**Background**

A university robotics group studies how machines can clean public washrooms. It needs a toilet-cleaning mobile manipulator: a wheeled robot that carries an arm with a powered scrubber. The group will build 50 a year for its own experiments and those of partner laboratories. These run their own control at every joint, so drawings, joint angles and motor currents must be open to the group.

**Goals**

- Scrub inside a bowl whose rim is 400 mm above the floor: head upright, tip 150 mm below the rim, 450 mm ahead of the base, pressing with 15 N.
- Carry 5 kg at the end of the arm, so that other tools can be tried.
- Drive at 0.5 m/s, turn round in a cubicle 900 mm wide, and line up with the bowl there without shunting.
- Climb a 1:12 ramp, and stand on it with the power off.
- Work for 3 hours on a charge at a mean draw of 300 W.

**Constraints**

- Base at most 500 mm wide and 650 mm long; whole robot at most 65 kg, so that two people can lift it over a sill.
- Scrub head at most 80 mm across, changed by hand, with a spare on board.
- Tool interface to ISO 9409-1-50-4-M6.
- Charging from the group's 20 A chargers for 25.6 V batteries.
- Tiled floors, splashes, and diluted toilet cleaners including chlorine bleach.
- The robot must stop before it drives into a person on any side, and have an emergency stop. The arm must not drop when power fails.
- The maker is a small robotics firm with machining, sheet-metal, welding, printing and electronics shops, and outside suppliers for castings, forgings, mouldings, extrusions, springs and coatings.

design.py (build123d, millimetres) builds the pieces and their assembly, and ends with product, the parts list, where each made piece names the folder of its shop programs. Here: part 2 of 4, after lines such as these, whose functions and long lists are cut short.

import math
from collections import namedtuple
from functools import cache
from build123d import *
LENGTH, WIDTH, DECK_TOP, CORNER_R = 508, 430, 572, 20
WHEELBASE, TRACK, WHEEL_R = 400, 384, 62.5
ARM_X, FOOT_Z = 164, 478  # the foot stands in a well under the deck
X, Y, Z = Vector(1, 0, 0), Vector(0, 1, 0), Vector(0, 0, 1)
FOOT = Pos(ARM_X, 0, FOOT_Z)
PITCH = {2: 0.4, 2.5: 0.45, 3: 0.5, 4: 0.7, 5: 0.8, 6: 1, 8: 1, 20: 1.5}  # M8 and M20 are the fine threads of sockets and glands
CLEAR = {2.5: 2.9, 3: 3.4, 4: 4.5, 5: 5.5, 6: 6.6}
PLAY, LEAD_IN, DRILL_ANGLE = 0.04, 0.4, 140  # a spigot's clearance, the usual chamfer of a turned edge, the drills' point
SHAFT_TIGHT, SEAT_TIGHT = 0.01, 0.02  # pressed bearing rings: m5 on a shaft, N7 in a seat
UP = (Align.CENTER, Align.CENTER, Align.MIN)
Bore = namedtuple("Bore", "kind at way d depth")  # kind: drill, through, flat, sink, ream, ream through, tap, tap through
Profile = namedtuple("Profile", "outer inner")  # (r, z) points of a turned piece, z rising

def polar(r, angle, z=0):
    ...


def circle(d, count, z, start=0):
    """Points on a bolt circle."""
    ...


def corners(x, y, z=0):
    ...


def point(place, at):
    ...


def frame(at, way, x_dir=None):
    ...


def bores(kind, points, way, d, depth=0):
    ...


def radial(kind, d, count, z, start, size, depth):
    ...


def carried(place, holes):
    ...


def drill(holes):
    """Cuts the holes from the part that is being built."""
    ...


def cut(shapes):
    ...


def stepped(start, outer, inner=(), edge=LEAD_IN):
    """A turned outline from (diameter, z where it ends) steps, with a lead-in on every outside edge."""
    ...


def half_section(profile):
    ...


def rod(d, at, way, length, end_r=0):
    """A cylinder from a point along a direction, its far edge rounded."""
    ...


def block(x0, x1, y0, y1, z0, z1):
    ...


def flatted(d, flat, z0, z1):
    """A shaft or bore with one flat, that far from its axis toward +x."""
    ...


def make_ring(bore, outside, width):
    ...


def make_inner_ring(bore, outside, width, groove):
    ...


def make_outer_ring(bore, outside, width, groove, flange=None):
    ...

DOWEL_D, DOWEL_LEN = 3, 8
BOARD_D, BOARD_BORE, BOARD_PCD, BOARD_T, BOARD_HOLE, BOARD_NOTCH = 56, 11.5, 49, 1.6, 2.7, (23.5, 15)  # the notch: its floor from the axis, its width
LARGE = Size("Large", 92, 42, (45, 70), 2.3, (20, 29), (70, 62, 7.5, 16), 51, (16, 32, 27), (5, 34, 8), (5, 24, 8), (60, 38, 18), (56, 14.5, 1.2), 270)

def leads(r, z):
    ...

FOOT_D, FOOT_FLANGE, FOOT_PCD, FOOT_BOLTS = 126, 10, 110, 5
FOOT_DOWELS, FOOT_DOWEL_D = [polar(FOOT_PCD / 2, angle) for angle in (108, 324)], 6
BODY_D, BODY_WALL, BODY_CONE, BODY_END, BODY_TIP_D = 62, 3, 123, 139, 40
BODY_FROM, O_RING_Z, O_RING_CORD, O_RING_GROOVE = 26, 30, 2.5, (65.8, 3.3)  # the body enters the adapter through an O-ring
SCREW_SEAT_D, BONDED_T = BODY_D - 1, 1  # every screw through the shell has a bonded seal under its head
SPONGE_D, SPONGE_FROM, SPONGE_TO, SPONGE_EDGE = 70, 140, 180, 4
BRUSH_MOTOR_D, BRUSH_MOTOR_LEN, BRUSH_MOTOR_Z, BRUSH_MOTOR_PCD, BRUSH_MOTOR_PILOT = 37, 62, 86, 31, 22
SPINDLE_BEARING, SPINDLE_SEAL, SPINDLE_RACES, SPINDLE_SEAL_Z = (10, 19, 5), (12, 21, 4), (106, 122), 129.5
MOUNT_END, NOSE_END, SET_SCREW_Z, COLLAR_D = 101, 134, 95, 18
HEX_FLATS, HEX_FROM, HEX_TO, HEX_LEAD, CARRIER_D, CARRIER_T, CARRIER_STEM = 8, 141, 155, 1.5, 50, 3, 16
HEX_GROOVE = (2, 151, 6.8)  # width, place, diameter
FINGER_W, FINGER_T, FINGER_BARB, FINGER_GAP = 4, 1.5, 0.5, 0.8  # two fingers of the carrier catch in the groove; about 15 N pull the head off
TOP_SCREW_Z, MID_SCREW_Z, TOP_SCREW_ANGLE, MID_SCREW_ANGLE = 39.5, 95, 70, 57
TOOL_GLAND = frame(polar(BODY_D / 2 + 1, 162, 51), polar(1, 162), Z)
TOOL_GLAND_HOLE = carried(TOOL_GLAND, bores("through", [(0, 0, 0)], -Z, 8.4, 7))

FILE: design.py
def make_tool_body():
    r, tip, spot = BODY_D / 2, BODY_TIP_D / 2, (BODY_D - SCREW_SEAT_D) / 2
    with BuildPart() as body:
        revolve(half_section(Profile([(r - 0.8, BODY_FROM), (r, BODY_FROM + 2), (r, BODY_CONE), (tip, BODY_END)],
                                     [(r - BODY_WALL, BODY_FROM), (r - BODY_WALL, BODY_CONE - 1), (tip - 1.5, BODY_END - BODY_WALL), (6.6, BODY_END - BODY_WALL), (6.6, BODY_END)])), Axis.Z)
        add(TOOL_GLAND * rod(14, (0, 0, 0), -Z, 3.5))
        drill(radial("through", BODY_D, 2, TOP_SCREW_Z, TOP_SCREW_ANGLE, 3.9, 4) + radial("through", BODY_D, 3, MID_SCREW_Z, MID_SCREW_ANGLE, CLEAR[3], 4)
              + radial("flat", BODY_D, 2, TOP_SCREW_Z, TOP_SCREW_ANGLE, 8, spot) + radial("flat", BODY_D, 3, MID_SCREW_Z, MID_SCREW_ANGLE, 8, spot) + TOOL_GLAND_HOLE)
    return body.part


SPINDLE_HOUSING_PROFILE = stepped(BRUSH_MOTOR_Z, [(BODY_D - 2 * BODY_WALL - 0.3, MOUNT_END), (24.5, NOSE_END)],
                                  [(BRUSH_MOTOR_PILOT + PLAY, BRUSH_MOTOR_Z + 2.5), (SPINDLE_BEARING[1], SPINDLE_RACES[0] + SPINDLE_BEARING[2]), (16, SPINDLE_RACES[1]),
                                   (SPINDLE_BEARING[1], SPINDLE_SEAL_Z), (SPINDLE_SEAL[1], NOSE_END)])  # the outer races slide into H7 seats
SPINDLE_HOUSING_HOLES = bores("through", circle(BRUSH_MOTOR_PCD, 3, BRUSH_MOTOR_Z, 90), Z, CLEAR[3], MOUNT_END - BRUSH_MOTOR_Z)
SPINDLE_HOUSING_CROSS_HOLES = (radial("tap", BODY_D - 2 * BODY_WALL, 3, MID_SCREW_Z, MID_SCREW_ANGLE, 3, 7.5)
                               + radial("through", BODY_D - 2 * BODY_WALL, 1, SET_SCREW_Z, 0, 4.5, 20))


def make_spindle_housing():
    with BuildPart() as housing:
        revolve(half_section(SPINDLE_HOUSING_PROFILE), Axis.Z)
        drill(SPINDLE_HOUSING_HOLES + SPINDLE_HOUSING_CROSS_HOLES)
    return housing.part


SPINDLE_FROM = BRUSH_MOTOR_Z + 4
HEX_TURNED = 9.5  # the end before its flats are milled
SPINDLE_SHANK = stepped(SPINDLE_FROM, [(SPINDLE_BEARING[0] + SHAFT_TIGHT, SPINDLE_RACES[1] + SPINDLE_BEARING[2]), (SPINDLE_SEAL[0], HEX_FROM)])
HEX_END = [(HEX_TURNED / 2, HEX_FROM), (HEX_TURNED / 2, HEX_TO - HEX_LEAD), (HEX_TURNED / 2 - HEX_LEAD, HEX_TO)]
SPINDLE_PROFILE = Profile(SPINDLE_SHANK.outer + HEX_END, [(0, SPINDLE_FROM), (0, HEX_TO)])
SPINDLE_HOLES = [Bore("ream", Z * SPINDLE_FROM, Z, 6, 12)]
SPINDLE_CROSS_HOLES = radial("through", SPINDLE_SEAL[0], 1, SET_SCREW_Z, 0, 3.1, 4)
COLLAR_PROFILE = stepped(SPINDLE_FROM, [(COLLAR_D, SPINDLE_RACES[0] - 1), (12.5, SPINDLE_RACES[0])], [(SPINDLE_BEARING[0] + SHAFT_TIGHT + PLAY, SPINDLE_RACES[0])], 0.3)
COLLAR_HOLES = radial("tap through", COLLAR_D, 1, SET_SCREW_Z, 0, 3, 5)


def make_spindle_collar():
    """Its set screw passes the spindle's wall and bears on the flat of the motor's shaft."""
    with BuildPart() as collar:
        revolve(half_section(COLLAR_PROFILE), Axis.Z)
        drill(COLLAR_HOLES)
    return collar.part


def make_hex_end():
    """What a sponge head is pushed on: a hexagon with a lead-in and a groove for the fingers."""
    with BuildPart() as end:
        revolve(half_section(Profile(HEX_END, [(0, HEX_FROM), (0, HEX_TO)])), Axis.Z)
        with BuildSketch(Plane.XY.offset(HEX_FROM)):
            RegularPolygon(HEX_FLATS / 2, 6, major_radius=False)
        extrude(amount=HEX_TO - HEX_FROM, mode=Mode.INTERSECT)
        cut(Pos(0, 0, HEX_GROOVE[1]) * make_ring(HEX_GROOVE[2], SPINDLE_SEAL[0], HEX_GROOVE[0]))
    return end.part


def make_spindle():
    with BuildPart() as spindle:
        revolve(half_section(SPINDLE_SHANK), Axis.Z)
        add(make_hex_end())
        drill(SPINDLE_HOLES + SPINDLE_CROSS_HOLES)
    return spindle.part


def make_sponge_carrier():
    flat, root, catch = HEX_FLATS / 2 + 0.1, HEX_FROM + CARRIER_T, HEX_GROOVE[1] + HEX_GROOVE[0]
    finger = [(flat, root), (flat + FINGER_T, root), (flat + FINGER_T, catch + 0.1), (flat, catch + 0.1), (flat - FINGER_BARB, catch + 0.1 - FINGER_BARB),
              (flat - FINGER_BARB, catch - 0.9), (flat, HEX_GROOVE[1])]
    with BuildPart() as carrier:
        revolve(half_section(stepped(HEX_FROM, [(CARRIER_D, root), (CARRIER_STEM, HEX_TO + CARRIER_T)])), Axis.Z)
        with BuildSketch(Plane.XY.offset(HEX_FROM)):
            RegularPolygon(flat, 6, major_radius=False)
        extrude(amount=HEX_TO - HEX_FROM, mode=Mode.SUBTRACT)
        drill(bores("sink", [Z * HEX_FROM], Z, HEX_TURNED + 1))
        cut(block(-FINGER_W / 2 - FINGER_GAP, FINGER_W / 2 + FINGER_GAP, -CARRIER_STEM, CARRIER_STEM, root, catch + 0.1 + FINGER_GAP))
        with BuildSketch(Plane.YZ):
            Polygon(*finger, align=None)
            mirror(about=Plane.YZ)
        extrude(amount=FINGER_W / 2, both=True)
    return carrier.part


SPONGE_PROFILE = stepped(SPONGE_FROM, [(SPONGE_D, SPONGE_TO)], edge=SPONGE_EDGE)
SPONGE_RECESS = Bore("flat", Z * SPONGE_FROM, Z, CARRIER_D + 0.5, HEX_FROM + CARRIER_T - SPONGE_FROM)
SPONGE_HOLE = Bore("drill", Z * SPONGE_FROM, Z, CARRIER_STEM + 0.5, HEX_TO + CARRIER_T - SPONGE_FROM)


def make_sponge():
    with BuildPart() as sponge:
        revolve(half_section(SPONGE_PROFILE), Axis.Z)
        drill([SPONGE_RECESS, SPONGE_HOLE])
    return sponge.part


def make_gearmotor(d, length, pilot, shaft, screws, thread):
    """The case: z = 0 on its face, the body toward -z."""
    with BuildPart() as motor:
        add([rod(d, (0, 0, 0), -Z, 0.38 * length), rod(d - 2, (0, 0, 0), -Z, length, 2), rod(pilot, (0, 0, 0), Z, 2)])
        drill(bores("flat", screws, -Z, thread, 7) + bores("flat", [Z * 2], -Z, shaft + 0.06, 14))
    return motor.part


def make_motor_shaft(d, length):
    with BuildPart() as shaft:
        add([rod(d, Z * -12, Z, 15), flatted(d, d / 2 - 0.5, 3, length)])
    return shaft.part


# ---------------------------------------------------------------- mecanum wheels and their drives: z = 0 in the wheel's middle, +z outward
ROLLERS, ROLLER_ANGLE, ROLLER_D, ROLLER_END_D, ROLLER_LEN, TAB_SPAN = 12, 45, 19, 15.8, 38, 40
ROLLER_R = WHEEL_R - ROLLER_D / 2
CORE_D, CORE_BORE, CORE_LEN, SLEEVE_D, SLEEVE_BORE = 10, 5.2, 38.8, 5, 3.2
WHEEL_PLATE_T, WHEEL_HALF, TAB_W, TAB_BEND_R, TAB_SLIT = 2.28, 24, 11, 3.5, 2.5
HUB_D, HUB_SPIGOT, HUB_RECESS, HUB_PCD, HUB_FLOOR = 50, 23, 20, 42, 8
TRIM_BORE, TRIM_FROM, TRIM_RIM = 18, 10, 1  # a white bush lines the hub's recess
HUB_HALF = WHEEL_HALF - WHEEL_PLATE_T
TAB_CORNER = TAB_SPAN / 2 / math.cos(math.radians(ROLLER_ANGLE)) - HUB_HALF  # where the tab's inner face meets the plate's
TAB_SETBACK = TAB_BEND_R * math.tan(math.radians(ROLLER_ANGLE / 2))
TAB_ROOT = TAB_CORNER - TAB_SETBACK
TAB_LEG = HUB_HALF / math.sin(math.radians(ROLLER_ANGLE)) - TAB_SPAN / 2 - TAB_SETBACK  # from the bend's end to the hole
AXLE_D, AXLE_END, AXLE_FLAT, AXLE_BEARING, AXLE_FLANGE = 12, -68, 5.2, (12, 24, 6), (26.5, 1.5)
KEY_W, KEY_LEN, KEY_Z, KEY_SUNK, KEY_TOP = 4, 22, -8, 2.5, 7.8  # DIN 6885 A 4 x 4
BLOCK_FROM, BLOCK_TO, BLOCK_W, BLOCK_TOP, BLOCK_R, BLOCK_SCREWS = -52, -28, 48, 18, 12, 34
CLIP_GROOVE, CLIP_D, CLIP_T, CLIP_SLOT = 10, 20, 1.2, 1.3  # DIN 6799
CLIP_Z = BLOCK_FROM - AXLE_FLANGE[1]
DRIVE_D, DRIVE_LEN, DRIVE_Z, DRIVE_PCD, DRIVE_PILOT, DRIVE_SHAFT = 45, 136, -88, 35, 22, 8
DRIVE_OFFSET, GEARBOX_LEN, DRIVE_MOTOR_D = 32, 38, 42  # motor and brake lie beside the axle, so that the two of an axle pass each other
JAW_D, JAW_FROM, JAW_TO = 26, -82, -57
BRACKET_T, BRACKET_R, BRACKET_W, BRACKET_TOP, BRACKET_FOOT, BRACKET_SCREW = 3.04, 3.2, 56, 24, 32, (20, -66)
FLOOR_Z, FLOOR_T = 23.5, 6.35
FLOOR_TOP = FLOOR_Z + FLOOR_T
AXLE_H = WHEEL_R - FLOOR_TOP


def tooth_points():
    """One saw tooth of a wheel plate, without its tab: root of the tab, slit, back."""
    inner, outer = ROLLER_R - TAB_W / 2, ROLLER_R + TAB_W / 2
    return [(outer, TAB_ROOT - 2), (outer, TAB_ROOT), (inner, TAB_ROOT), (inner, TAB_ROOT - 2), (inner - TAB_SLIT, TAB_ROOT - 2), (inner - TAB_SLIT, TAB_ROOT + TAB_LEG + 6)]


def wheel_plate_face():
    """The flat middle of a wheel plate; its slits end round."""
    with BuildSketch() as face:
        Polygon(*[Vector(p).rotate(Axis.Z, 360 * k / ROLLERS) for k in range(ROLLERS) for p in tooth_points()], align=None)
        with PolarLocations(0, ROLLERS), Locations((ROLLER_R - (TAB_W + TAB_SLIT) / 2, TAB_ROOT - 2)):
            Circle(TAB_SLIT / 2, mode=Mode.SUBTRACT)
        Circle(HUB_SPIGOT / 2 + 0.1, mode=Mode.SUBTRACT)
        with PolarLocations(HUB_PCD / 2, 6):
            Circle(CLEAR[4] / 2, mode=Mode.SUBTRACT)
    return face.sketch


def make_wheel_plate(hand):
    lean = math.radians(ROLLER_ANGLE)
    pivot = Vector(ROLLER_R, TAB_ROOT, HUB_HALF - TAB_BEND_R)
    normal, along = Vector(0, math.sin(lean), math.cos(lean)), Vector(0, math.cos(lean), -math.sin(lean))
    with BuildPart() as tab:
        with BuildSketch(Plane((ROLLER_R, TAB_ROOT, HUB_HALF + WHEEL_PLATE_T / 2), x_dir=X, z_dir=Y)):
            Rectangle(TAB_W, WHEEL_PLATE_T)
        revolve(axis=Axis(pivot, -X), revolution_arc=ROLLER_ANGLE)
        with BuildSketch(Plane(pivot + normal * TAB_BEND_R + along * TAB_LEG, x_dir=along, z_dir=normal)):
            Rectangle(TAB_LEG, TAB_W, align=(Align.MAX, Align.CENTER))
            Circle(TAB_W / 2)
            Circle(CLEAR[3] / 2, mode=Mode.SUBTRACT)
        extrude(amount=WHEEL_PLATE_T)
    with BuildPart() as plate:
        with BuildSketch(Plane.XY.offset(HUB_HALF)):
            add(wheel_plate_face())
        extrude(amount=WHEEL_PLATE_T)
        with PolarLocations(0, ROLLERS):
            add(tab.part)
        if hand < 0:
            mirror(about=Plane.XZ, mode=Mode.REPLACE)
    return plate.part


def make_roller_tread():
    half = ROLLER_LEN / 2
    with BuildPart() as tread:
        with BuildSketch(Plane.XZ):
            with BuildLine():
                ThreePointArc((ROLLER_END_D / 2, -half), (ROLLER_D / 2, 0), (ROLLER_END_D / 2, half))
                Polyline((ROLLER_END_D / 2, half), (CORE_D / 2, half), (CORE_D / 2, -half), (ROLLER_END_D / 2, -half))
            make_face()
        revolve(axis=Axis.Z)
    return tread.part


CORE_PROFILE = stepped(-CORE_LEN / 2, [(CORE_D, CORE_LEN / 2)], [(CORE_BORE, CORE_LEN / 2)], 0)
SLEEVE_PROFILE = stepped(-TAB_SPAN / 2, [(SLEEVE_D, TAB_SPAN / 2)], [(SLEEVE_BORE, TAB_SPAN / 2)], 0)


def make_roller_core():
    with BuildPart() as core:
        revolve(half_section(CORE_PROFILE), Axis.Z)
    return core.part


def make_roller_sleeve():
    """Clamped between two tabs; the roller runs on it."""
    with BuildPart() as sleeve:
        revolve(half_section(SLEEVE_PROFILE), Axis.Z)
    return sleeve.part


HUB_PROFILE = stepped(-WHEEL_HALF, [(HUB_SPIGOT, -HUB_HALF), (HUB_D, HUB_HALF), (HUB_SPIGOT, WHEEL_HALF)], [(AXLE_D, HUB_FLOOR), (HUB_RECESS, WHEEL_HALF)])
HUB_HOLES = bores("tap", circle(HUB_PCD, 3, HUB_HALF), -Z, 4, 11) + bores("tap", circle(HUB_PCD, 3, -HUB_HALF, 60), Z, 4, 11)
TRIM_PROFILE = stepped(TRIM_FROM, [(HUB_RECESS + 0.05, WHEEL_HALF), (HUB_SPIGOT, WHEEL_HALF + TRIM_RIM)], [(TRIM_BORE, WHEEL_HALF + TRIM_RIM)], 0.3)


def make_wheel_hub():
    with BuildPart() as hub:
        revolve(half_section(HUB_PROFILE), Axis.Z)
        drill(HUB_HOLES)
        cut(block(0, KEY_TOP, -KEY_W / 2, KEY_W / 2, -WHEEL_HALF, HUB_FLOOR))
    return hub.part


def make_hub_trim():
    with BuildPart() as trim:
        revolve(half_section(TRIM_PROFILE), Axis.Z)
    return trim.part


AXLE_PROFILE = stepped(AXLE_END, [(AXLE_D, BLOCK_TO + AXLE_FLANGE[1]), (15, -WHEEL_HALF), (AXLE_D - PLAY, HUB_FLOOR - 0.3)])
AXLE_HOLES = [Bore("tap", Z * (HUB_FLOOR - 0.3), -Z, 4, 8.5)]


def key_shape(height):
    with BuildPart() as key:
        with BuildSketch(Plane((AXLE_D / 2 - KEY_SUNK, 0, KEY_Z), x_dir=Z, z_dir=X)):
            SlotOverall(KEY_LEN, KEY_W)
        extrude(amount=height)
    return key.part


def make_axle():
    with BuildPart() as axle:
        revolve(half_section(AXLE_PROFILE), Axis.Z)
        cut([key_shape(KEY_W), block(AXLE_FLAT, AXLE_D, -AXLE_D, AXLE_D, AXLE_END, JAW_TO), Pos(0, 0, CLIP_Z - CLIP_SLOT) * make_ring(CLIP_GROOVE, CLIP_D, CLIP_SLOT)])
        drill(AXLE_HOLES)
    return axle.part


def make_e_clip():
    with BuildPart() as clip:
        add(make_ring(CLIP_GROOVE, CLIP_D, CLIP_T))
        cut(block(0, CLIP_D, -4.3, 4.3, 0, CLIP_T))
    return clip.part


JAW_SCREWS = [Vector(AXLE_FLAT, 0, JAW_TO - 5), Vector(DRIVE_SHAFT / 2 - 0.5, 0, JAW_FROM + 5)]  # where the set screws bear


def make_shaft_coupling():
    with BuildPart() as coupling:
        add(rod(JAW_D, Z * JAW_FROM, Z, JAW_TO - JAW_FROM))
        cut([flatted(AXLE_D, AXLE_FLAT, AXLE_END - 1, JAW_TO), flatted(DRIVE_SHAFT, DRIVE_SHAFT / 2 - 0.5, JAW_FROM, AXLE_END - 1)])
        cut([rod(4, at, X, JAW_D) for at in JAW_SCREWS])
    return coupling.part


BLOCK_HOLES = bores("tap", [(x * BLOCK_SCREWS / 2, -AXLE_H, (BLOCK_FROM + BLOCK_TO) / 2) for x in (-1, 1)], Y, 6, 13)
BLOCK_DOWELS = bores("ream", [(k * (BLOCK_W / 2 - 4), -AXLE_H, (BLOCK_FROM + BLOCK_TO) / 2 + 8 * k) for k in (-1, 1)], Y, DOWEL_D, DOWEL_LEN / 2)  # they set the wheel's toe


def make_bearing_block():
    with BuildPart() as housing:
        add(block(-BLOCK_W / 2, BLOCK_W / 2, -AXLE_H, BLOCK_TOP, BLOCK_FROM, BLOCK_TO))
        fillet(housing.edges().filter_by(Axis.Z).group_by(Axis.Y)[-1], BLOCK_R)
        drill(bores("through", [Z * BLOCK_TO], -Z, AXLE_BEARING[1] - SEAT_TIGHT, BLOCK_TO - BLOCK_FROM) + bores("sink", [Z * BLOCK_TO], -Z, AXLE_BEARING[1] + 2 * LEAD_IN)
              + bores("sink", [Z * BLOCK_FROM], Z, AXLE_BEARING[1] + 2 * LEAD_IN, 1) + BLOCK_HOLES + BLOCK_DOWELS)
    return housing.part


def bent_strip(points, thickness, radius, plane, width):
    """A strip along a line through the middle of its thickness, bent to an inside radius, to both sides of the plane."""
    with BuildPart() as strip:
        with BuildSketch(plane):
            with BuildLine() as line:
                FilletPolyline(*points, radius=radius + thickness / 2)
            trace(line.line, thickness)
        extrude(amount=width / 2, both=True)
    return strip.part


BRACKET_LINE = [(BRACKET_TOP, DRIVE_Z + BRACKET_T / 2), (BRACKET_T / 2 - AXLE_H, DRIVE_Z + BRACKET_T / 2), (BRACKET_T / 2 - AXLE_H, DRIVE_Z + BRACKET_FOOT)]
BRACKET_HOLES = (bores("through", [Z * DRIVE_Z], Z, DRIVE_PILOT + 0.3, BRACKET_T) + bores("through", circle(DRIVE_PCD, 4, DRIVE_Z, 45), Z, CLEAR[4], BRACKET_T)
                 + bores("through", [(x * BRACKET_SCREW[0], -AXLE_H, BRACKET_SCREW[1]) for x in (-1, 1)], Y, CLEAR[5] + 0.5, BRACKET_T))


def make_motor_bracket():
    with BuildPart() as bracket:
        add(bent_strip(BRACKET_LINE, BRACKET_T, BRACKET_R, Plane.YZ, BRACKET_W))
        drill(BRACKET_HOLES)
    return bracket.part


def make_wheel_gearmotor(screws):
    """The case: z = 0 on its face, the motor and its brake toward +x and -z."""
    with BuildPart() as motor:
        with BuildSketch(), Locations((DRIVE_OFFSET / 2, 0)):
            SlotCenterToCenter(DRIVE_OFFSET, DRIVE_D)
        extrude(amount=-GEARBOX_LEN)
        add([rod(DRIVE_MOTOR_D, X * DRIVE_OFFSET, -Z, DRIVE_LEN, 2), rod(DRIVE_PILOT, (0, 0, 0), Z, 2)])
        drill(bores("flat", screws, -Z, 4, 7) + bores("flat", [Z * 2], -Z, DRIVE_SHAFT + 0.06, 14))
    return motor.part


# ---------------------------------------------------------------- cabinet
PANEL_T, DECK_T, SHELF_T, ARM_PLATE_T, TRAY_T, PANEL_WASHER_T = 1.9, 3.04, 4.76, 9.53, 1.52, 1
DECK_Z = DECK_TOP - DECK_T
BAR, SLOT_W, SLOT_LIP, SLOT_ROOM, SLOT_DEPTH, BAR_CORE = 20, 6.2, 1.8, 11, 6, 4.2  # 20 series, slot 6
SIDE_POST_X, SIDE_POST_Y = 105, WIDTH / 2 - PANEL_T - BAR / 2
END_POST_X, END_POST_Y = LENGTH / 2 - 2 * PANEL_T - BAR / 2, 140
SIDE_SCREW_Z, END_SCREW_Z, PAIR_X, LOW_RAIL_Z, TOP_RAIL_Z = (48, 161, 341, 521), (161, 341, 521), 15, 102, DECK_Z - BAR / 2
ARCH_TOP, ARCH_R, SKIRT_X, WRAP_Y, END_PANEL_Y, FLOOR_Y = 130, 66, 120, 128, 152, 160
SLOT_LEN, SLOT_H, SLOT_Z, FRONT_RISE = 58, 22, FLOOR_TOP + 15, 22
SLIT_X, SLIT_Z, SLIT_H, SLIT_ANGLE = 228, 500, 2.5, 30  # a slit runs from the side so far round each corner
ARM_PLATE_Z, ARM_PLATE_Y, ARM_SCREW_Y, HARNESS_HOLE = FOOT_Z - ARM_PLATE_T, 110, (-95, -60, 60, 95), 70
WELL_D, FOOT_COLLAR = FOOT_D + 4, (LARGE.d - 0.8, FOOT_D + 20, 2)  # the whole arm lifts out through the deck; the collar is stretched on the foot
HOUSING_X, HOUSING_W, HOUSING_LEN, HOUSING_H, HOUSING_WALL = -26, 94, 396, 126, 3
HOUSING_INSIDE = HOUSING_LEN - 2 * HOUSING_WALL, HOUSING_W - 2 * HOUSING_WALL
HOUSING_SEAM, HOUSING_FOOT_Y, INSERT_D, INSERT_LEN = 0.4, 115, 5, 6
LID_Z, LID_BEVEL = HOUSING_H - HOUSING_WALL, 2.5
HOLDER_SCREWS, FEED_D, FEED_HOLE = [Vector(0, y, -6) for y in (-10, 10)], 7, 20
HOLDER_Y, HOLDER_Z, HOLDER_REACH = 50, (70, 116), (24, 46)
PEG = Pos(HOUSING_X + HOUSING_W / 2, HOLDER_Y, DECK_TOP + HOLDER_Z[0]) * frame((HOLDER_REACH[0] - HEX_TO, 0, 2), X, Y)  # the spare head's place, as TOOL is the other's
STOP_AT, STOP_HOLE = Vector(103, -150, DECK_TOP), 22.3  # IEC 60947-5-1, 22 mm
COIL_AT, FEED_AT = Vector(181, -90, DECK_TOP), Vector(150, 140, DECK_TOP)
COIL_R, COIL_TURNS, COIL_WIRE, COIL_HOLE, COIL_HEADING = 10.5, 21, 3, 16, 26.5
FEED_OUT = Vector(HOUSING_X + HOUSING_W / 2, 140, DECK_TOP + 100)
NOTCHES = [(-138, 26, 30), (80, 26, 70), (FEED_OUT.Y, 14, 30)]  # in the hood's front, from its top: place, width, depth; the lead drops through the last into its hole
CAMERA_Z, CAMERA, BEZEL, BEZEL_SCREWS = (536, 366), (90, 25, 25), (124, 58, 3), (40, 23)
FAN_Z, FAN, FAN_PITCH, INLET_Z, ISOLATOR_AT, RESET_AT, CHARGE_AT = 520, 80, 71.5, 332, (75, 404), (15, 404), (-75, 404)
HOOD, HOOD_WALL, HOOD_BOSS = (170, 86, 18), 2, (12, 8.4)  # the splash hoods stand out less than the safety edge when that is pressed in
FAN_SCREWS, INLET_SCREWS = corners(FAN_PITCH / 2, FAN_PITCH / 2), [Vector(0, y, 0) for y in (-20, 20)]  # from the middle of the slots
LOOP = (25, 150, 2)  # a lifting loop: width, length, both layers
RELEASE_AT, EDGE, EDGE_Z, EDGE_STUDS, EDGE_LEAD = (-25, 404), (250, 25, 30), 80, (-100, 100), -54  # the wheel brakes' button and the safety edge on the back
GUARD_T, GUARD_R, GUARD_TOP, GUARD_SCREW_Z = 1.21, 1.5, 135, 82  # the wheel guards

# The battery slides in over the rear motors, level with the doorway's sill, between two guides and up to a third; a pad under the shelf's rail and two on the door hold it.
# Battery and control box lie as far back as they can, against the arm's reach
BATTERY, BATTERY_EDGE, PAD_T = (250, 200, 180), 4, 4
PLUG, PLUG_Y, PLUG_ROOM, GRIP = (24, 36, 16), 55, (30, 70, 36), (30, 110, 32)  # the plug lies in a recess of the battery's top rear edge, over a sunk handle
TRAY_TOP, TRAY_W, TRAY_FOOT, TRAY_R = 120, 256, 22, 2
GUIDE_LEN, GUIDE_H, GUIDE_FOOT, GUIDE_INSET, GUIDE_PITCH = 238, 30, 26, 15, 111
BATTERY_X = PANEL_T + PAD_T + (BATTERY[0] - LENGTH) / 2
STOP_X, GUIDE_X, GUIDE_Y = BATTERY_X + BATTERY[0] / 2, GUIDE_PITCH - END_POST_X, BATTERY[1] / 2 + 1
TRAY_LEG_X = STOP_X + GUIDE_FOOT + 4
PLUG_AT = Vector(PLUG_ROOM[0] - BATTERY[0] / 2, PLUG_Y, BATTERY[2] - PLUG_ROOM[2] / 2)
DOOR, DOORWAY, DOOR_SCREWS, CLINCH = (242, 272), (BATTERY[1] + 6, 244), (112, 100), (5.4, 0.9, 7.9, 2)
DOOR_Z = TRAY_TOP + DOORWAY[1] / 2
SHELF_Z, SHELF_X, SHELF_Y = TRAY_TOP + BATTERY[2] + PAD_T + BAR, (-205, 135), 190

# A bought unit on two ears: the middle of its foot, its size, and its turn from where the ears lie along y
Unit = namedtuple("Unit", "at size turn")
SHELF_TOP = SHELF_Z + SHELF_T
ARM_BOX = Unit(Vector(-68, 0, FLOOR_TOP), (140, 262, 76), 0)
COMPUTER = Unit(Vector(60, 95, SHELF_TOP), (112, 117, 38), 0)
CONVERTER = Unit(Vector(-65, 125, SHELF_TOP), (74, 74, 32), 0)
SAFETY_RELAY = Unit(Vector(-12, 50, SHELF_TOP), (23, 99, 114), 0)
FIELD_MONITOR = Unit(Vector(-78, 47, SHELF_TOP), (45, 76, 40), 90)
CONTACTORS = [Unit(Vector(x, -20, SHELF_TOP), (46, 54, 60), 0) for x in (-125, -55)]
SOFT_START = Unit(Vector(-55, -125, SHELF_TOP), (50, 70, 30), 0)
CHARGE_GUARD = Unit(Vector(-125, -120, SHELF_TOP), (40, 60, 30), 0)
FUSE = Unit(Vector(-180, -70, SHELF_TOP), (40, 80, 34), 0)
BRANCH_FUSES = Unit(Vector(-180, 32, SHELF_TOP), (40, 60, 34), 0)
BUSBAR = Unit(Vector(-140, 110, SHELF_TOP), (20, 70, 22), 0)
ROUTER = Unit(Vector(HOUSING_X, 40, DECK_TOP), (60, 90, 28), 0)
RANGERS = [Unit(Vector(0, y * (WIDTH / 2 - 14), FLOOR_TOP), (20, 48, 27), 90 * y) for y in (-1, 1)]
FRONT_RANGER = Unit(Vector(END_POST_X - 1, 0, FLOOR_TOP + FRONT_RISE), RANGERS[0].size, 0)
REAR_RANGER = Unit(Vector(1 - END_POST_X, 0, FLOOR_TOP), RANGERS[0].size, 180)
EAR, EAR_T = 14, 2
BASE_BOARD, BASE_BOARD_AT, BASE_BOARD_INSET, BASE_STANDOFF = (100, 150), Vector(60, -85, SHELF_TOP), 5, 10


def ears(unit):
    return [unit.at + polar(y * (unit.size[1] + EAR) / 2, 90 + unit.turn) for y in (-1, 1)]


def wheel_frame(x, y):
    return frame((x * WHEELBASE / 2, y * TRACK / 2, WHEEL_R), Y * y, X * -y)


def drive_frame(x, y):
    """The right motors lie inboard of their axles, the left ones above."""
    return Pos(0, 0, DRIVE_Z) * Rot(0, 0, 90 + 90 * x * (y < 0))


WHEELS = {"front right": (1, -1), "front left": (1, 1), "rear right": (-1, -1), "rear left": (-1, 1)}
POSTS = corners(SIDE_POST_X, SIDE_POST_Y) + corners(END_POST_X, END_POST_Y)
TRAY_SCREWS = [Vector(TRAY_LEG_X + TRAY_FOOT - 9, y * GUIDE_PITCH, FLOOR_TOP) for y in (-1, 0, 1)]
RAIL_SCREWS = [Vector(-END_POST_X, y * (GUIDE_Y + GUIDE_INSET), TRAY_TOP) for y in (-1, 1)]
GUIDE_SCREWS = [at + X * (k * GUIDE_PITCH) for at in RAIL_SCREWS for k in (1, 2)] + [Vector(STOP_X + GUIDE_INSET, y * GUIDE_PITCH, TRAY_TOP) for y in (-1, 0, 1)]
BLOCK_BOLTS = [point(wheel_frame(*w), hole.at) for w in WHEELS.values() for hole in BLOCK_HOLES]
BRACKET_BOLTS = [point(wheel_frame(*w), (x * BRACKET_SCREW[0], -AXLE_H, BRACKET_SCREW[1])) for w in WHEELS.values() for x in (-1, 1)]
SIDE_SCREWS = [(x * SIDE_POST_X, z) for x in (-1, 1) for z in SIDE_SCREW_Z] + [(x * PAIR_X, z) for x in (-1, 1) for z in (LOW_RAIL_Z, TOP_RAIL_Z)]
SHELF_SCREWS = corners(SIDE_POST_X, SHELF_Y - 12, SHELF_TOP)
ARM_SCREWS = [Vector(x, y, FOOT_Z) for x in (SIDE_POST_X, END_POST_X) for y in ARM_SCREW_Y]
HOUSING_SCREWS = [at + X * HOUSING_X for at in corners(30, 135, DECK_TOP)]
BASE_BOARD_HOLES = corners(BASE_BOARD[0] / 2 - BASE_BOARD_INSET, BASE_BOARD[1] / 2 - BASE_BOARD_INSET)


def bar_outline(cells):
    """The outline of slotted section, 20 x 20 or 20 x 40 (long along y), and its core holes."""
    half, floor = BAR / 2, BAR / 2 - SLOT_DEPTH
    lip = [(half, -SLOT_W / 2), (half - SLOT_LIP, -SLOT_W / 2), (half - SLOT_LIP, -SLOT_ROOM / 2), (floor + 2.6, -SLOT_ROOM / 2), (floor, 2.6 - SLOT_ROOM / 2)]
    slot = lip + [(x, -y) for x, y in lip[::-1]]
    cores = [Vector(0, BAR * (k - (cells - 1) / 2)) for k in range(cells)]
    outline = []
    for angle, row in ((0, cores), (90, cores[-1:]), (180, cores[::-1]), (270, cores[:1])):
        outline += [core + Vector(p).rotate(Axis.Z, angle) for core in row for p in slot]
        outline += [row[-1] + Vector(p).rotate(Axis.Z, angle) for p in ((half, half - 0.8), (half - 0.8, half))]
    return outline, cores


BAR_HOLLOW = [(i * x, i * y) for i in (1, -1) for x, y in ((8.2, -2.7), (8.2, 2.7), (5.8, 2.7), (2.2, 6.2), (-2.2, 6.2), (-5.8, 2.7))]  # between the two cells
Member = namedtuple("Member", "length cells holes")  # a length of slotted section along z


def tapped_ends(length, cells=1):
    cores = bar_outline(cells)[1]
    return bores("tap through", cores, Z, 5, 14) + bores("tap through", [core + Z * length for core in cores], -Z, 5, 14)


def cross_holes(heights, side):
    """For a cap screw whose head sinks to the floor of the slot on that side."""
    mouths = [side * (BAR / 2) + Z * (z - FLOOR_TOP) for z in heights]
    return bores("flat", mouths, -side, 9.5, SLOT_DEPTH) + bores("through", mouths, -side, CLEAR[5], BAR - SLOT_DEPTH + 1)


ARM_RAIL_Z = (ARM_PLATE_Z - 1.5 * BAR, ARM_PLATE_Z - 0.5 * BAR)
SIDE_POST_LEN, END_POST_LEN = DECK_Z - BAR - FLOOR_TOP, DECK_Z - FLOOR_TOP
CROSS_LEN, FRONT_LEN, LOW_LEN = 2 * SIDE_POST_Y - BAR, 2 * END_POST_Y - BAR, 2 * SIDE_POST_X - BAR
SIDE_POSTS = {hand: Member(SIDE_POST_LEN, 1, tapped_ends(SIDE_POST_LEN) + cross_holes([LOW_RAIL_Z], X * hand) + cross_holes([SHELF_Z - BAR / 2, *ARM_RAIL_Z], Y)) for hand in (-1, 1)}
TRAY_RAIL, TRAY_RAIL_Z = Member(FRONT_LEN, 1, tapped_ends(FRONT_LEN)), TRAY_TOP - TRAY_T - BAR / 2
END_POST = Member(END_POST_LEN, 1, tapped_ends(END_POST_LEN) + cross_holes([TRAY_RAIL_Z, *ARM_RAIL_Z], Y))
LOW_RAIL, SHELF_RAIL = Member(LOW_LEN, 1, tapped_ends(LOW_LEN)), Member(CROSS_LEN, 1, tapped_ends(CROSS_LEN))
ARM_RAIL, END_RAIL = Member(CROSS_LEN, 2, tapped_ends(CROSS_LEN, 2)), Member(FRONT_LEN, 2, tapped_ends(FRONT_LEN, 2))
TOP_RAIL = Member(2 * SIDE_POST_X + BAR, 1, bores("through", [(0, BAR / 2, z) for z in (BAR / 2, 2 * SIDE_POST_X + BAR / 2)], -Y, CLEAR[5], BAR - SLOT_DEPTH + 1))


def make_member(member):
    outline, cores = bar_outline(member.cells)
    with BuildPart() as bar:
        with BuildSketch():
            Polygon(*outline, align=None)
            with Locations(cores):
                Circle(BAR_CORE / 2, mode=Mode.SUBTRACT)
            if member.cells > 1:
                Polygon(*BAR_HOLLOW, align=None, mode=Mode.SUBTRACT)
        extrude(amount=member.length)
        drill(member.holes)
    return bar.part


def make_slot_nut():
    """z = 0 is the section's face; the slot runs along x. Its sprung ball bears on the slot's floor, so it stays where it is put."""
    side = [(2.9, -0.5), (2.9, -SLOT_LIP), (5, -SLOT_LIP), (5, -3.4), (3.2, -5.2)]
    with BuildPart() as nut:
        with BuildSketch(Plane.YZ.offset(-5)):
            Polygon(*side[::-1], *[(-y, z) for y, z in side], align=None)
        extrude(amount=13)
        add(rod(3, (5.5, 0, -4), -Z, SLOT_DEPTH - 4, 1.2))
        Cylinder(2.5, 12, mode=Mode.SUBTRACT)
    return nut.part


FLOOR_TAPS = (bores("tap through", TRAY_SCREWS + BRACKET_BOLTS, -Z, 5, FLOOR_T)
              + bores("tap through", [(at.X, at.Y, FLOOR_TOP) for unit in (ARM_BOX, FRONT_RANGER, REAR_RANGER, *RANGERS) for at in ears(unit)], -Z, 4, FLOOR_T)
              + bores("through", [point(wheel_frame(*w), hole.at) for w in WHEELS.values() for hole in BLOCK_DOWELS], -Z, DOWEL_D + 0.1, FLOOR_T))

def make_floor_plate():
    with BuildPart() as plate:
        with BuildSketch(Plane.XY.offset(FLOOR_Z)) as outline:
            Rectangle(2 * END_POST_X + BAR, 2 * FLOOR_Y + 8)
            Rectangle(2 * SKIRT_X, WIDTH)
            fillet(outline.vertices(), 3)
        extrude(amount=FLOOR_T)
        drill(bores("through", [at + Z * FLOOR_Z for at in POSTS], Z, CLEAR[5], FLOOR_T) + bores("through", BLOCK_BOLTS, -Z, CLEAR[6], FLOOR_T) + FLOOR_TAPS)
    return plate.part


ARM_PLATE_HOLES = (bores("through", ARM_SCREWS, -Z, CLEAR[5], ARM_PLATE_T)
                   + carried(FOOT, bores("tap through", circle(FOOT_PCD, FOOT_BOLTS, 0), -Z, 6, ARM_PLATE_T) + bores("through", FOOT_DOWELS, -Z, FOOT_DOWEL_D + 0.1, ARM_PLATE_T)))


def make_arm_plate():
    with BuildPart() as plate:
        add(block(SIDE_POST_X - BAR / 2, END_POST_X + BAR / 2 - 0.5, -ARM_PLATE_Y, ARM_PLATE_Y, ARM_PLATE_Z, FOOT_Z))
        fillet(plate.edges().filter_by(Axis.Z), 6)
        drill(bores("through", [FOOT.position], -Z, HARNESS_HOLE, ARM_PLATE_T) + ARM_PLATE_HOLES)
    return plate.part


SHELF_TAPS = (bores("tap through", [at for unit in (COMPUTER, CONVERTER, SAFETY_RELAY, FIELD_MONITOR, *CONTACTORS, SOFT_START, CHARGE_GUARD, FUSE, BRANCH_FUSES, BUSBAR) for at in ears(unit)], -Z, 4, SHELF_T)
              + bores("tap through", [BASE_BOARD_AT + at for at in BASE_BOARD_HOLES], -Z, 3, SHELF_T))


def make_shelf():
    with BuildPart() as shelf:
        with BuildSketch(Plane.XY.offset(SHELF_Z)), Locations((sum(SHELF_X) / 2, 0)):
            RectangleRounded(SHELF_X[1] - SHELF_X[0], 2 * SHELF_Y, 6)
        extrude(amount=SHELF_T)
        drill(bores("through", SHELF_SCREWS, -Z, CLEAR[5], SHELF_T) + SHELF_TAPS)
    return shelf.part


def make_deck():
    with BuildPart() as deck:
        with BuildSketch(Plane.XY.offset(DECK_Z)):
            RectangleRounded(LENGTH, WIDTH, CORNER_R)
        extrude(amount=DECK_T)
        drill(bores("through", [at + Z * DECK_TOP for at in POSTS], -Z, CLEAR[5] + 0.5, DECK_T) + bores("through", HOUSING_SCREWS, -Z, CLEAR[4] + 0.5, DECK_T)
              + bores("through", [(ARM_X, 0, DECK_TOP)], -Z, WELL_D, DECK_T) + bores("through", [STOP_AT], -Z, STOP_HOLE, DECK_T)
              + bores("through", [FEED_AT], -Z, FEED_HOLE, DECK_T) + bores("through", [COIL_AT], -Z, COIL_HOLE, DECK_T) + bores("through", ears(ROUTER), -Z, CLEAR[4], DECK_T))
    return deck.part


def side_outline(half):
    """A side panel seen square on, out to that half length: skirt, wheel arches, sensor slot and screw holes."""
    with BuildSketch() as panel:
        with Locations((0, FLOOR_TOP + 0.3)):
            Rectangle(2 * half, DECK_Z - FLOOR_TOP - 0.6, align=(Align.CENTER, Align.MIN))
        with Locations([(x * (SKIRT_X + 6 + half), ARCH_TOP - half) for x in (-1, 1)]):
            RectangleRounded(2 * half, 2 * half, ARCH_R, mode=Mode.SUBTRACT)
        with Locations((0, SLOT_Z - SLOT_H / 2)):
            RectangleRounded(SLOT_LEN, 2 * SLOT_H, 3, mode=Mode.SUBTRACT)
        with Locations(SIDE_SCREWS):
            Circle(CLEAR[5] / 2 + 0.25, mode=Mode.SUBTRACT)
    return panel.sketch


def make_side_panel():
    """The right side; the left is the same piece turned round. It wraps both corners and laps the end panels."""
    with BuildPart() as panel:
        with BuildSketch():
            RectangleRounded(LENGTH, WIDTH, CORNER_R)
            RectangleRounded(LENGTH - 2 * PANEL_T, WIDTH - 2 * PANEL_T, CORNER_R - PANEL_T, mode=Mode.SUBTRACT)
        extrude(amount=DECK_Z)
        extrude(Plane.XZ.offset(WRAP_Y) * side_outline(LENGTH), amount=WIDTH, mode=Mode.INTERSECT)
        with BuildSketch(Plane.XY.offset(SLIT_Z)):
            bend = Vector(LENGTH / 2 - CORNER_R, CORNER_R - WIDTH / 2)
            Polygon(bend, (SLIT_X, bend.Y), (SLIT_X, bend.Y - 2 * CORNER_R), bend + polar(2 * CORNER_R, SLIT_ANGLE - 90), align=None)
            mirror(about=Plane.YZ)
        extrude(amount=SLIT_H, dir=Z, mode=Mode.SUBTRACT)
        drill(bores("through", [(-LENGTH, -END_POST_Y, z) for z in END_SCREW_Z], X, CLEAR[5] + 1, 2 * LENGTH))
    return panel.part


FRONT, REAR = frame(X * (END_POST_X + BAR / 2), X, Y), frame(X * -(END_POST_X + BAR / 2), -X, -Y)  # the end panels' inner faces: x across, y up, z outward


def make_end_panel(front):
    with BuildPart() as panel:
        with BuildSketch():
            with Locations((0, FLOOR_Z)):
                RectangleRounded(2 * END_PANEL_Y, DECK_Z - FLOOR_Z - 0.3, 2, align=(Align.CENTER, Align.MIN))
            with Locations([(x * END_POST_Y, z) for x in (-1, 1) for z in SIDE_SCREW_Z]):
                Circle(CLEAR[5] / 2 + 0.25, mode=Mode.SUBTRACT)
            with Locations((0, SLOT_Z + FRONT_RISE * front)):
                RectangleRounded(SLOT_LEN, SLOT_H, 3, mode=Mode.SUBTRACT)
            if front:
                with Locations([(0, z) for z in CAMERA_Z]):
                    RectangleRounded(CAMERA[0] + 8, CAMERA[1] + 8, 2, mode=Mode.SUBTRACT)
                    with Locations(corners(*BEZEL_SCREWS)):
                        Circle(CLEAR[3] / 2, mode=Mode.SUBTRACT)
            else:
                with Locations((0, FAN_Z)), GridLocations(0, 8, 1, 8):
                    SlotOverall(62, 4.5, mode=Mode.SUBTRACT)
                with Locations((0, FAN_Z)), GridLocations(FAN_PITCH, FAN_PITCH, 2, 2):
                    Circle(CLEAR[4] / 2, mode=Mode.SUBTRACT)
                with Locations(ISOLATOR_AT, RESET_AT, RELEASE_AT, CHARGE_AT):
                    Circle(STOP_HOLE / 2, mode=Mode.SUBTRACT)
                with Locations([(x, EDGE_Z) for x in EDGE_STUDS]):
                    Circle(CLEAR[4] / 2, mode=Mode.SUBTRACT)
                with Locations((EDGE_LEAD, EDGE_Z)):
                    Circle(4.25, mode=Mode.SUBTRACT)
                with Locations((0, DOOR_Z)):
                    RectangleRounded(*DOORWAY, 3, mode=Mode.SUBTRACT)
                    with Locations(corners(*DOOR_SCREWS)):
                        Circle(CLINCH[0] / 2, mode=Mode.SUBTRACT)
        extrude(amount=PANEL_T)
    return panel.part


def make_safety_edge():
    """z = 0 on the panel's outer face; two studs and the sleeve of its lead pass the panel."""
    with BuildPart() as edge:
        Box(*EDGE, align=UP)
        fillet(edge.edges().filter_by(Axis.X).group_by(Axis.Z)[-1], 10)
        add([rod(4, X * x, -Z, 8) for x in EDGE_STUDS] + [rod(8, X * EDGE_LEAD, -Z, 5)])
    return edge.part


# A guard stands on the floor plate: its wall lies on an end post and straddles the bearing block, its end lies on a side post, and its roof reaches the side panel.
GUARD_X, GUARD_Y = (SIDE_POST_X + BAR / 2, END_POST_X + BAR / 2 - 0.3), (END_POST_Y + BAR / 2, WIDTH / 2 - PANEL_T - 0.3)
GUARD_BEND = GUARD_R + GUARD_T
GUARD_HOLES = [Bore("through", Vector(END_POST_X, GUARD_Y[0], GUARD_SCREW_Z), Y, CLEAR[5] + 0.5, GUARD_T), Bore("through", Vector(GUARD_X[0], SIDE_POST_Y, GUARD_SCREW_Z), X, CLEAR[5] + 0.5, GUARD_T)]


def guard_faces():
    """The flat parts of the front left guard: wall (x, z), roof (x, y) and end (y, z)."""
    x, y, z, low = GUARD_X[0] + GUARD_BEND, GUARD_Y[0] + GUARD_BEND, GUARD_TOP - GUARD_BEND, (Align.MIN, Align.MIN)
    with BuildSketch() as wall:
        with Locations((x, FLOOR_TOP)):
            Rectangle(GUARD_X[1] - x, z - FLOOR_TOP, align=low)
        with Locations((WHEELBASE / 2, FLOOR_TOP)):
            RectangleRounded(BLOCK_W + 1, 2 * (AXLE_H + BLOCK_TOP) + 1, BLOCK_R, mode=Mode.SUBTRACT)
        with Locations((x, z)):
            Rectangle(2, 2, mode=Mode.SUBTRACT)
        with Locations((END_POST_X, GUARD_SCREW_Z)):
            Circle(GUARD_HOLES[0].d / 2, mode=Mode.SUBTRACT)
    with BuildSketch() as roof:
        with Locations((x + 1, y)):
            Rectangle(GUARD_X[1] - x - 1, GUARD_Y[1] - y, align=low)
        fillet(roof.vertices().sort_by(Axis((0, 0, 0), (1, 1, 0)))[-1], CORNER_R - PANEL_T)
    with BuildSketch() as end:
        with Locations((y, FLOOR_TOP)):
            Rectangle(GUARD_Y[1] - y, z - 1 - FLOOR_TOP, align=low)
        with Locations((SIDE_POST_Y, GUARD_SCREW_Z)):
            Circle(GUARD_HOLES[1].d / 2, mode=Mode.SUBTRACT)
    return wall.sketch, roof.sketch, end.sketch


def make_wheel_guard(hand):
    (wall, roof, end), bends = guard_faces(), Vector(GUARD_X[0] + GUARD_BEND, GUARD_Y[0] + GUARD_BEND, GUARD_TOP - GUARD_BEND)
    with BuildPart() as guard:
        extrude(Plane.XZ.offset(-GUARD_Y[0]) * wall, amount=-GUARD_T)
        top, side = guard.faces().sort_by(Axis.Z)[-1], guard.faces().sort_by(Axis.X)[0]
        revolve(top, Axis(bends, -X), 90)
        revolve(side, Axis(bends, -Z), 90)
        extrude(Plane.XY.offset(GUARD_TOP) * roof, amount=-GUARD_T)
        extrude(Plane.YZ.offset(GUARD_X[0]) * end, amount=GUARD_T)
        if hand < 0:
            mirror(about=Plane.XZ, mode=Mode.REPLACE)
    return guard.part


def make_battery_door():
    with BuildPart() as door:
        with BuildSketch():
            RectangleRounded(*DOOR, 6)
            with Locations(corners(*DOOR_SCREWS)):
                Circle(CLEAR[4] / 2 + 0.25, mode=Mode.SUBTRACT)
            with Locations([(0, INLET_Z - DOOR_Z + at.Y) for at in INLET_SCREWS]):
                Circle(CLEAR[4] / 2, mode=Mode.SUBTRACT)
            with Locations((0, INLET_Z - DOOR_Z)), GridLocations(90, 8, 2, 8):
                SlotOverall(62, 4.5, mode=Mode.SUBTRACT)
        extrude(amount=PANEL_T)
    return door.part


def make_splash_hood(screws):
    """z = 0 on the sheet; it is open behind and below, and its screws' heads lie sunk in bosses."""
    x, y, z = HOOD[0] / 2, HOOD[1] / 2, HOOD[2]
    with BuildPart() as hood:
        add(block(-x, x, -y, y, 0, z))
        cut(block(HOOD_WALL - x, x - HOOD_WALL, -y, y - HOOD_WALL, 0, z - HOOD_WALL))
        add([rod(HOOD_BOSS[0], at, Z, z) for at in screws])
        drill(bores("through", screws, Z, CLEAR[4], HOOD_WALL) + bores("flat", [at + Z * HOOD_WALL for at in screws], Z, HOOD_BOSS[1], z))
    return hood.part


def make_lifting_loop():
    """Hanging flat: z = 0 on the panel, y = 0 at the eyelet."""
    with BuildPart() as strap:
        add(block(-LOOP[0] / 2, LOOP[0] / 2, 12 - LOOP[1], 12, 0, LOOP[2]))
        drill(bores("through", [(0, 0, 0)], Z, CLEAR[5], LOOP[2]))
    return strap.part


def make_clinch_nut(shank, depth, outside, height):
    with BuildPart() as nut:
        revolve(half_section(stepped(-depth, [(shank, 0), (outside, height)], [(4, height)], 0)), Axis.Z)
    return nut.part


CAMERA_SCREWS = [Vector(x * 22.5, 0, 1 - CAMERA[2]) for x in (-1, 1)]


def make_camera_bezel():
    """z = 0 on the panel's outer face; the camera lies in the pocket behind the frame."""
    with BuildPart() as bezel:
        with BuildSketch():
            RectangleRounded(*BEZEL[:2], 6)
        extrude(amount=BEZEL[2])
        with BuildSketch():
            RectangleRounded(CAMERA[0] + 7, CAMERA[1] + 7, 3)
        extrude(amount=-CAMERA[2] - 2)
        with BuildSketch(Plane.XY.offset(1 - CAMERA[2])):
            RectangleRounded(CAMERA[0] + 1, CAMERA[1] + 1, 1)
        extrude(amount=2 * CAMERA[2], mode=Mode.SUBTRACT)
        drill(bores("through", corners(*BEZEL_SCREWS), Z, CLEAR[3], BEZEL[2]) + bores("through", CAMERA_SCREWS, -Z, CLEAR[3], 3)
              + bores("through", [(36, 0, 1 - CAMERA[2])], -Z, 14, 3))
    return bezel.part


def make_camera():
    with BuildPart() as camera:
        with BuildSketch(Plane.XY.offset(1)):
            SlotOverall(*CAMERA[:2])
        extrude(amount=-CAMERA[2])
        drill(bores("flat", CAMERA_SCREWS, Z, 3, 4) + bores("flat", [(x, 0, 1) for x in (-32, -17, 4, 32)], -Z, 9, 0.6))
    return camera.part


def housing_cutouts():
    """In the hood's front, seen square on: the notches, the lead's hole and the holders' screw holes."""
    with BuildSketch() as cutouts:
        for y, width, depth in NOTCHES:
            with Locations((y, HOUSING_H)):
                SlotOverall(2 * depth, width, rotation=90)
        with Locations((FEED_OUT.Y, FEED_OUT.Z - DECK_TOP)):
            Circle(FEED_HOLE / 2)
        with Locations([(HOLDER_Y + at.Y, z + at.Z) for z in HOLDER_Z for at in HOLDER_SCREWS]):
            Circle(CLEAR[3] / 2)
    return cutouts.sketch


def make_housing_wall():
    """A hood across the deck, bent hot over a form and closed by a solvent-welded seam. It covers the radio, which the metal cabinet would screen."""
    with BuildPart() as wall:
        with BuildSketch():
            SlotOverall(HOUSING_LEN, HOUSING_W, rotation=90)
            SlotOverall(*HOUSING_INSIDE, rotation=90, mode=Mode.SUBTRACT)
            Rectangle(HOUSING_W, HOUSING_SEAM, align=(Align.MAX, Align.CENTER), mode=Mode.SUBTRACT)
        extrude(amount=LID_Z)
        extrude(Plane.YZ * housing_cutouts(), amount=HOUSING_W, mode=Mode.SUBTRACT)
    return wall.part


def make_housing_lid(bevel=LID_BEVEL):
    with BuildPart() as lid:
        with BuildSketch():
            SlotOverall(HOUSING_LEN, HOUSING_W, rotation=90)
        extrude(amount=HOUSING_WALL)
        if bevel:
            chamfer(lid.faces().sort_by(Axis.Z)[-1].edges(), bevel)
        cut([block(HOUSING_W / 2 - HOUSING_WALL, HOUSING_W, y - width / 2, y + width / 2, 0, HOUSING_WALL) for y, width, _ in NOTCHES])
    return lid.part


def make_housing_foot():
    with BuildPart() as foot:
        with BuildSketch():
            SlotOverall(*HOUSING_INSIDE, rotation=90)
            with Locations((0, HOUSING_FOOT_Y)):
                Rectangle(HOUSING_W, HOUSING_LEN, align=(Align.CENTER, Align.MIN), mode=Mode.INTERSECT)
            with Locations([(at.X - HOUSING_X, at.Y) for at in HOUSING_SCREWS]):
                Circle(INSERT_D / 2, mode=Mode.SUBTRACT)
        extrude(amount=INSERT_LEN)
    return foot.part


def holder_plate():
    """x = 0 on the hood."""
    with BuildPart() as plate:
        add(block(0, 3, -15, 15, -10, 7))
        fillet(plate.edges().filter_by(Axis.X), 3)
        drill(bores("through", HOLDER_SCREWS, X, CLEAR[3], 3))
    return plate.part


def make_lower_holder():
    """A peg like the spindle's end: a spare head snaps on it."""
    root = HOLDER_REACH[0] - HEX_TO + HEX_FROM
    with BuildPart() as holder:
        add([holder_plate(), rod(HEX_TURNED, Z * 2, X, root), frame((root - HEX_FROM, 0, 2), X, Y) * make_hex_end()])
    return holder.part


def make_upper_holder():
    """A tapered finger, over which a cloth is hung."""
    with BuildPart() as holder:
        with BuildSketch(Plane.XZ):
            Polygon((0, 0), (HOLDER_REACH[1], 0), (HOLDER_REACH[1], 2), (12, 7), (0, 7), align=None)
        extrude(amount=10, both=True)
        fillet(holder.edges().filter_by(Axis.Z).group_by(Axis.X)[-1], 6)
        add(holder_plate())
    return holder.part


def make_sensor_riser():
    with BuildPart() as riser:
        with BuildSketch():
            RectangleRounded(FRONT_RANGER.size[0], FRONT_RANGER.size[1] + 2 * EAR, 3)
        extrude(amount=FRONT_RISE)
        drill(bores("through", [at - FRONT_RANGER.at for at in ears(FRONT_RANGER)], Z, CLEAR[4], FRONT_RISE))
    return riser.part


TRAY_LINE = [(0.5 - END_POST_X - BAR / 2, TRAY_TOP - TRAY_T / 2), (TRAY_LEG_X, TRAY_TOP - TRAY_T / 2), (TRAY_LEG_X, FLOOR_TOP + TRAY_T / 2), (TRAY_LEG_X + TRAY_FOOT, FLOOR_TOP + TRAY_T / 2)]
TRAY_HOLES = bores("through", TRAY_SCREWS, Z, CLEAR[5] + 1, TRAY_T) + bores("through", RAIL_SCREWS + GUIDE_SCREWS, -Z, CLEAR[5], TRAY_T)
GUIDE_LINE = [(TRAY_T / 2, GUIDE_H), (TRAY_T / 2, TRAY_T / 2), (GUIDE_FOOT, TRAY_T / 2)]
GUIDE_HOLES = bores("through", [(x * GUIDE_PITCH, GUIDE_INSET, 0) for x in (-1, 0, 1)], Z, CLEAR[5], TRAY_T)


def make_battery_tray():
    """Its rear edge lies on a rail, and its leg stands in front of the control box."""
    with BuildPart() as tray:
        add(bent_strip(TRAY_LINE, TRAY_T, TRAY_R, Plane.XZ, TRAY_W))
        drill(TRAY_HOLES)
    return tray.part


def make_battery_guide():
    with BuildPart() as guide:
        add(bent_strip(GUIDE_LINE, TRAY_T, TRAY_R, Plane.YZ, GUIDE_LEN))
        drill(GUIDE_HOLES)
    return guide.part


def make_battery():
    with BuildPart() as battery:
        Box(*BATTERY, align=UP)
        chamfer(battery.edges(), BATTERY_EDGE)
        with Locations(PLUG_AT):
            Box(*PLUG_ROOM, align=(Align.MAX, Align.CENTER, Align.CENTER), mode=Mode.SUBTRACT)
        cut(Pos(PLUG_AT) * make_battery_plug())
        with Locations((GRIP[0] - BATTERY[0] / 2, 0, BATTERY[2] / 2 - GRIP[2])):
            Box(*GRIP, align=(Align.MAX, Align.CENTER, Align.MIN), mode=Mode.SUBTRACT)
            Box(GRIP[0] - 8, GRIP[1], GRIP[2] + 20, align=(Align.MAX, Align.CENTER, Align.MIN), mode=Mode.SUBTRACT)
    return battery.part


def make_battery_plug():
    """x = 0 at the socket's mouth; a detent on its nose keeps it in."""
    with BuildPart() as plug:
        Box(*PLUG, align=(Align.MAX, Align.CENTER, Align.CENTER))
        Box(14, PLUG[1] - 4, PLUG[2] - 4, align=(Align.MIN, Align.CENTER, Align.CENTER))
        add(rod(4, (9, -4, PLUG[2] / 2 - 3.6), Y, 8))
    return plug.part


def make_unit(size, eyes=False):
    with BuildPart() as unit:
        with BuildSketch():
            RectangleRounded(*size[:2], 3)
        extrude(amount=size[2])
        Box(min(size[0] - 6, 40), size[1] + 2 * EAR, EAR_T, align=UP)
        drill(bores("through", ears(Unit(Vector(), size, 0)), Z, CLEAR[4], EAR_T))
        if eyes:
            drill(bores("flat", [(size[0] / 2, y, 15) for y in (-12, 12)], -X, 16, 2))
    return unit.part


def make_board(outline, holes, hole_d):
    with BuildPart() as board:
        extrude(outline, amount=BOARD_T)
        drill(bores("through", holes, Z, hole_d, BOARD_T))
    return board.part


def make_joint_board():
    notch = Pos(-BOARD_NOTCH[0], 0) * RectangleRounded(10, BOARD_NOTCH[1], 1, align=(Align.MAX, Align.CENTER))
    phases = [Pos(at) * Circle(PHASE_HOLE / 2) for at in leads(PHASE_R, 0)]
    return make_board(Circle(BOARD_D / 2) - Circle(BOARD_BORE / 2) - notch - phases, circle(BOARD_PCD, 3, 0), BOARD_HOLE)


def make_base_board():
    return make_board(Rectangle(*BASE_BOARD), BASE_BOARD_HOLES, 3.2)


def make_panel_device(collar, height, behind):
    """The body of a 22 mm panel device: z = 0 on the panel's outer face."""
    with BuildPart() as device:
        add([rod(collar, (0, 0, 0), Z, height, 1), rod(22, (0, 0, 0), -Z, 12), rod(20, (0, 0, 0), -Z, behind)])
    return device.part


def make_deck_grommet(hole, lead):
    """z = 0 on the deck or the hood; it is split, and the hole lets the lead's plug through."""
    r, bore = hole / 2, lead / 2 + 0.05
    with BuildPart() as grommet:
        revolve(half_section(Profile([(r - 1, -7), (r + 0.6, -DECK_T), (r, -DECK_T), (r, 0), (r + 2, 0), (r + 1, 1.5)], [(bore, -7), (bore, 1.5)])), Axis.Z)
    return grommet.part


def make_stop_head():
    with BuildPart() as head:
        revolve(half_section(Profile([(12.5, 9), (12.5, 17), (15, 19), (15, 23), (13, 24)], [(0, 9), (0, 24.5)])), Axis.Z)
    return head.part


def make_isolator():
    with BuildPart() as isolator:
        add([make_panel_device(44, 8, 45), block(-5, 5, -20, 20, 8, 20)])
    return isolator.part


def make_fan():
    with BuildPart() as fan:
        with BuildSketch():
            RectangleRounded(FAN, FAN, 4)
            Circle(FAN / 2 - 2, mode=Mode.SUBTRACT)
            Circle(16)
            with PolarLocations(27, 4):
                Rectangle(24, 3)
        extrude(amount=-15)
        drill(bores("through", corners(FAN_PITCH / 2, FAN_PITCH / 2), -Z, CLEAR[4], 15))
    return fan.part


# ---------------------------------------------------------------- pieces
PIECES, MAKERS, PLACES = {}, {}, {}
BODIES, JOINS, JOINTS, COUPLES, DRIVES, CABLES, TYRES, ORDER = {"base": []}, [], [], [], [], [], [], []
ALLOY, SHEET, SECTION, CASTING, PLATE_STEEL = "aluminium 6061-T6", "aluminium 5052-H32", "aluminium 6063-T6", "aluminium A356", "structural steel S355"
SILVER, WHITE, BLACK, ANODISED = "aluminium", "white paint", "black paint", "black anodised aluminium"


def made(name, material, finish, maker, *sizes):
    PIECES[name], MAKERS[name] = {"folder": name.lower().replace(" ", "_"), "material": material, "finish": finish}, (maker, sizes)


def bought(name, what, maker, *sizes, **facts):
    PIECES[name], MAKERS[name] = {"bought": what, **facts}, (maker, sizes)


def thread(male, d, start, end, pitch=None):
    return {"male": male, "d": d, "pitch": pitch or PITCH[d], "from": Vector(start), "to": Vector(end)}


def bearing(name, what, size, grams, flange=None, material="bearing steel 100Cr6"):
    for ring, share, maker, *more in (("inner", 0.3, make_inner_ring), ("outer", 0.7, make_outer_ring, flange)):
        bought(f"{name} {ring} ring", what, maker, *size, 0.8, *more, material=material, finish="steel", grams=round(share * grams, 1))


def seal(name, size):
    """Lip and outside are drawn as fitted, without their 0.5 and 0.2 of oversize"""
    bought(name, "rotary shaft lip seal NBR {} x {} x {}".format(*size), make_ring, *size, material="rubber NBR", finish="black rubber")
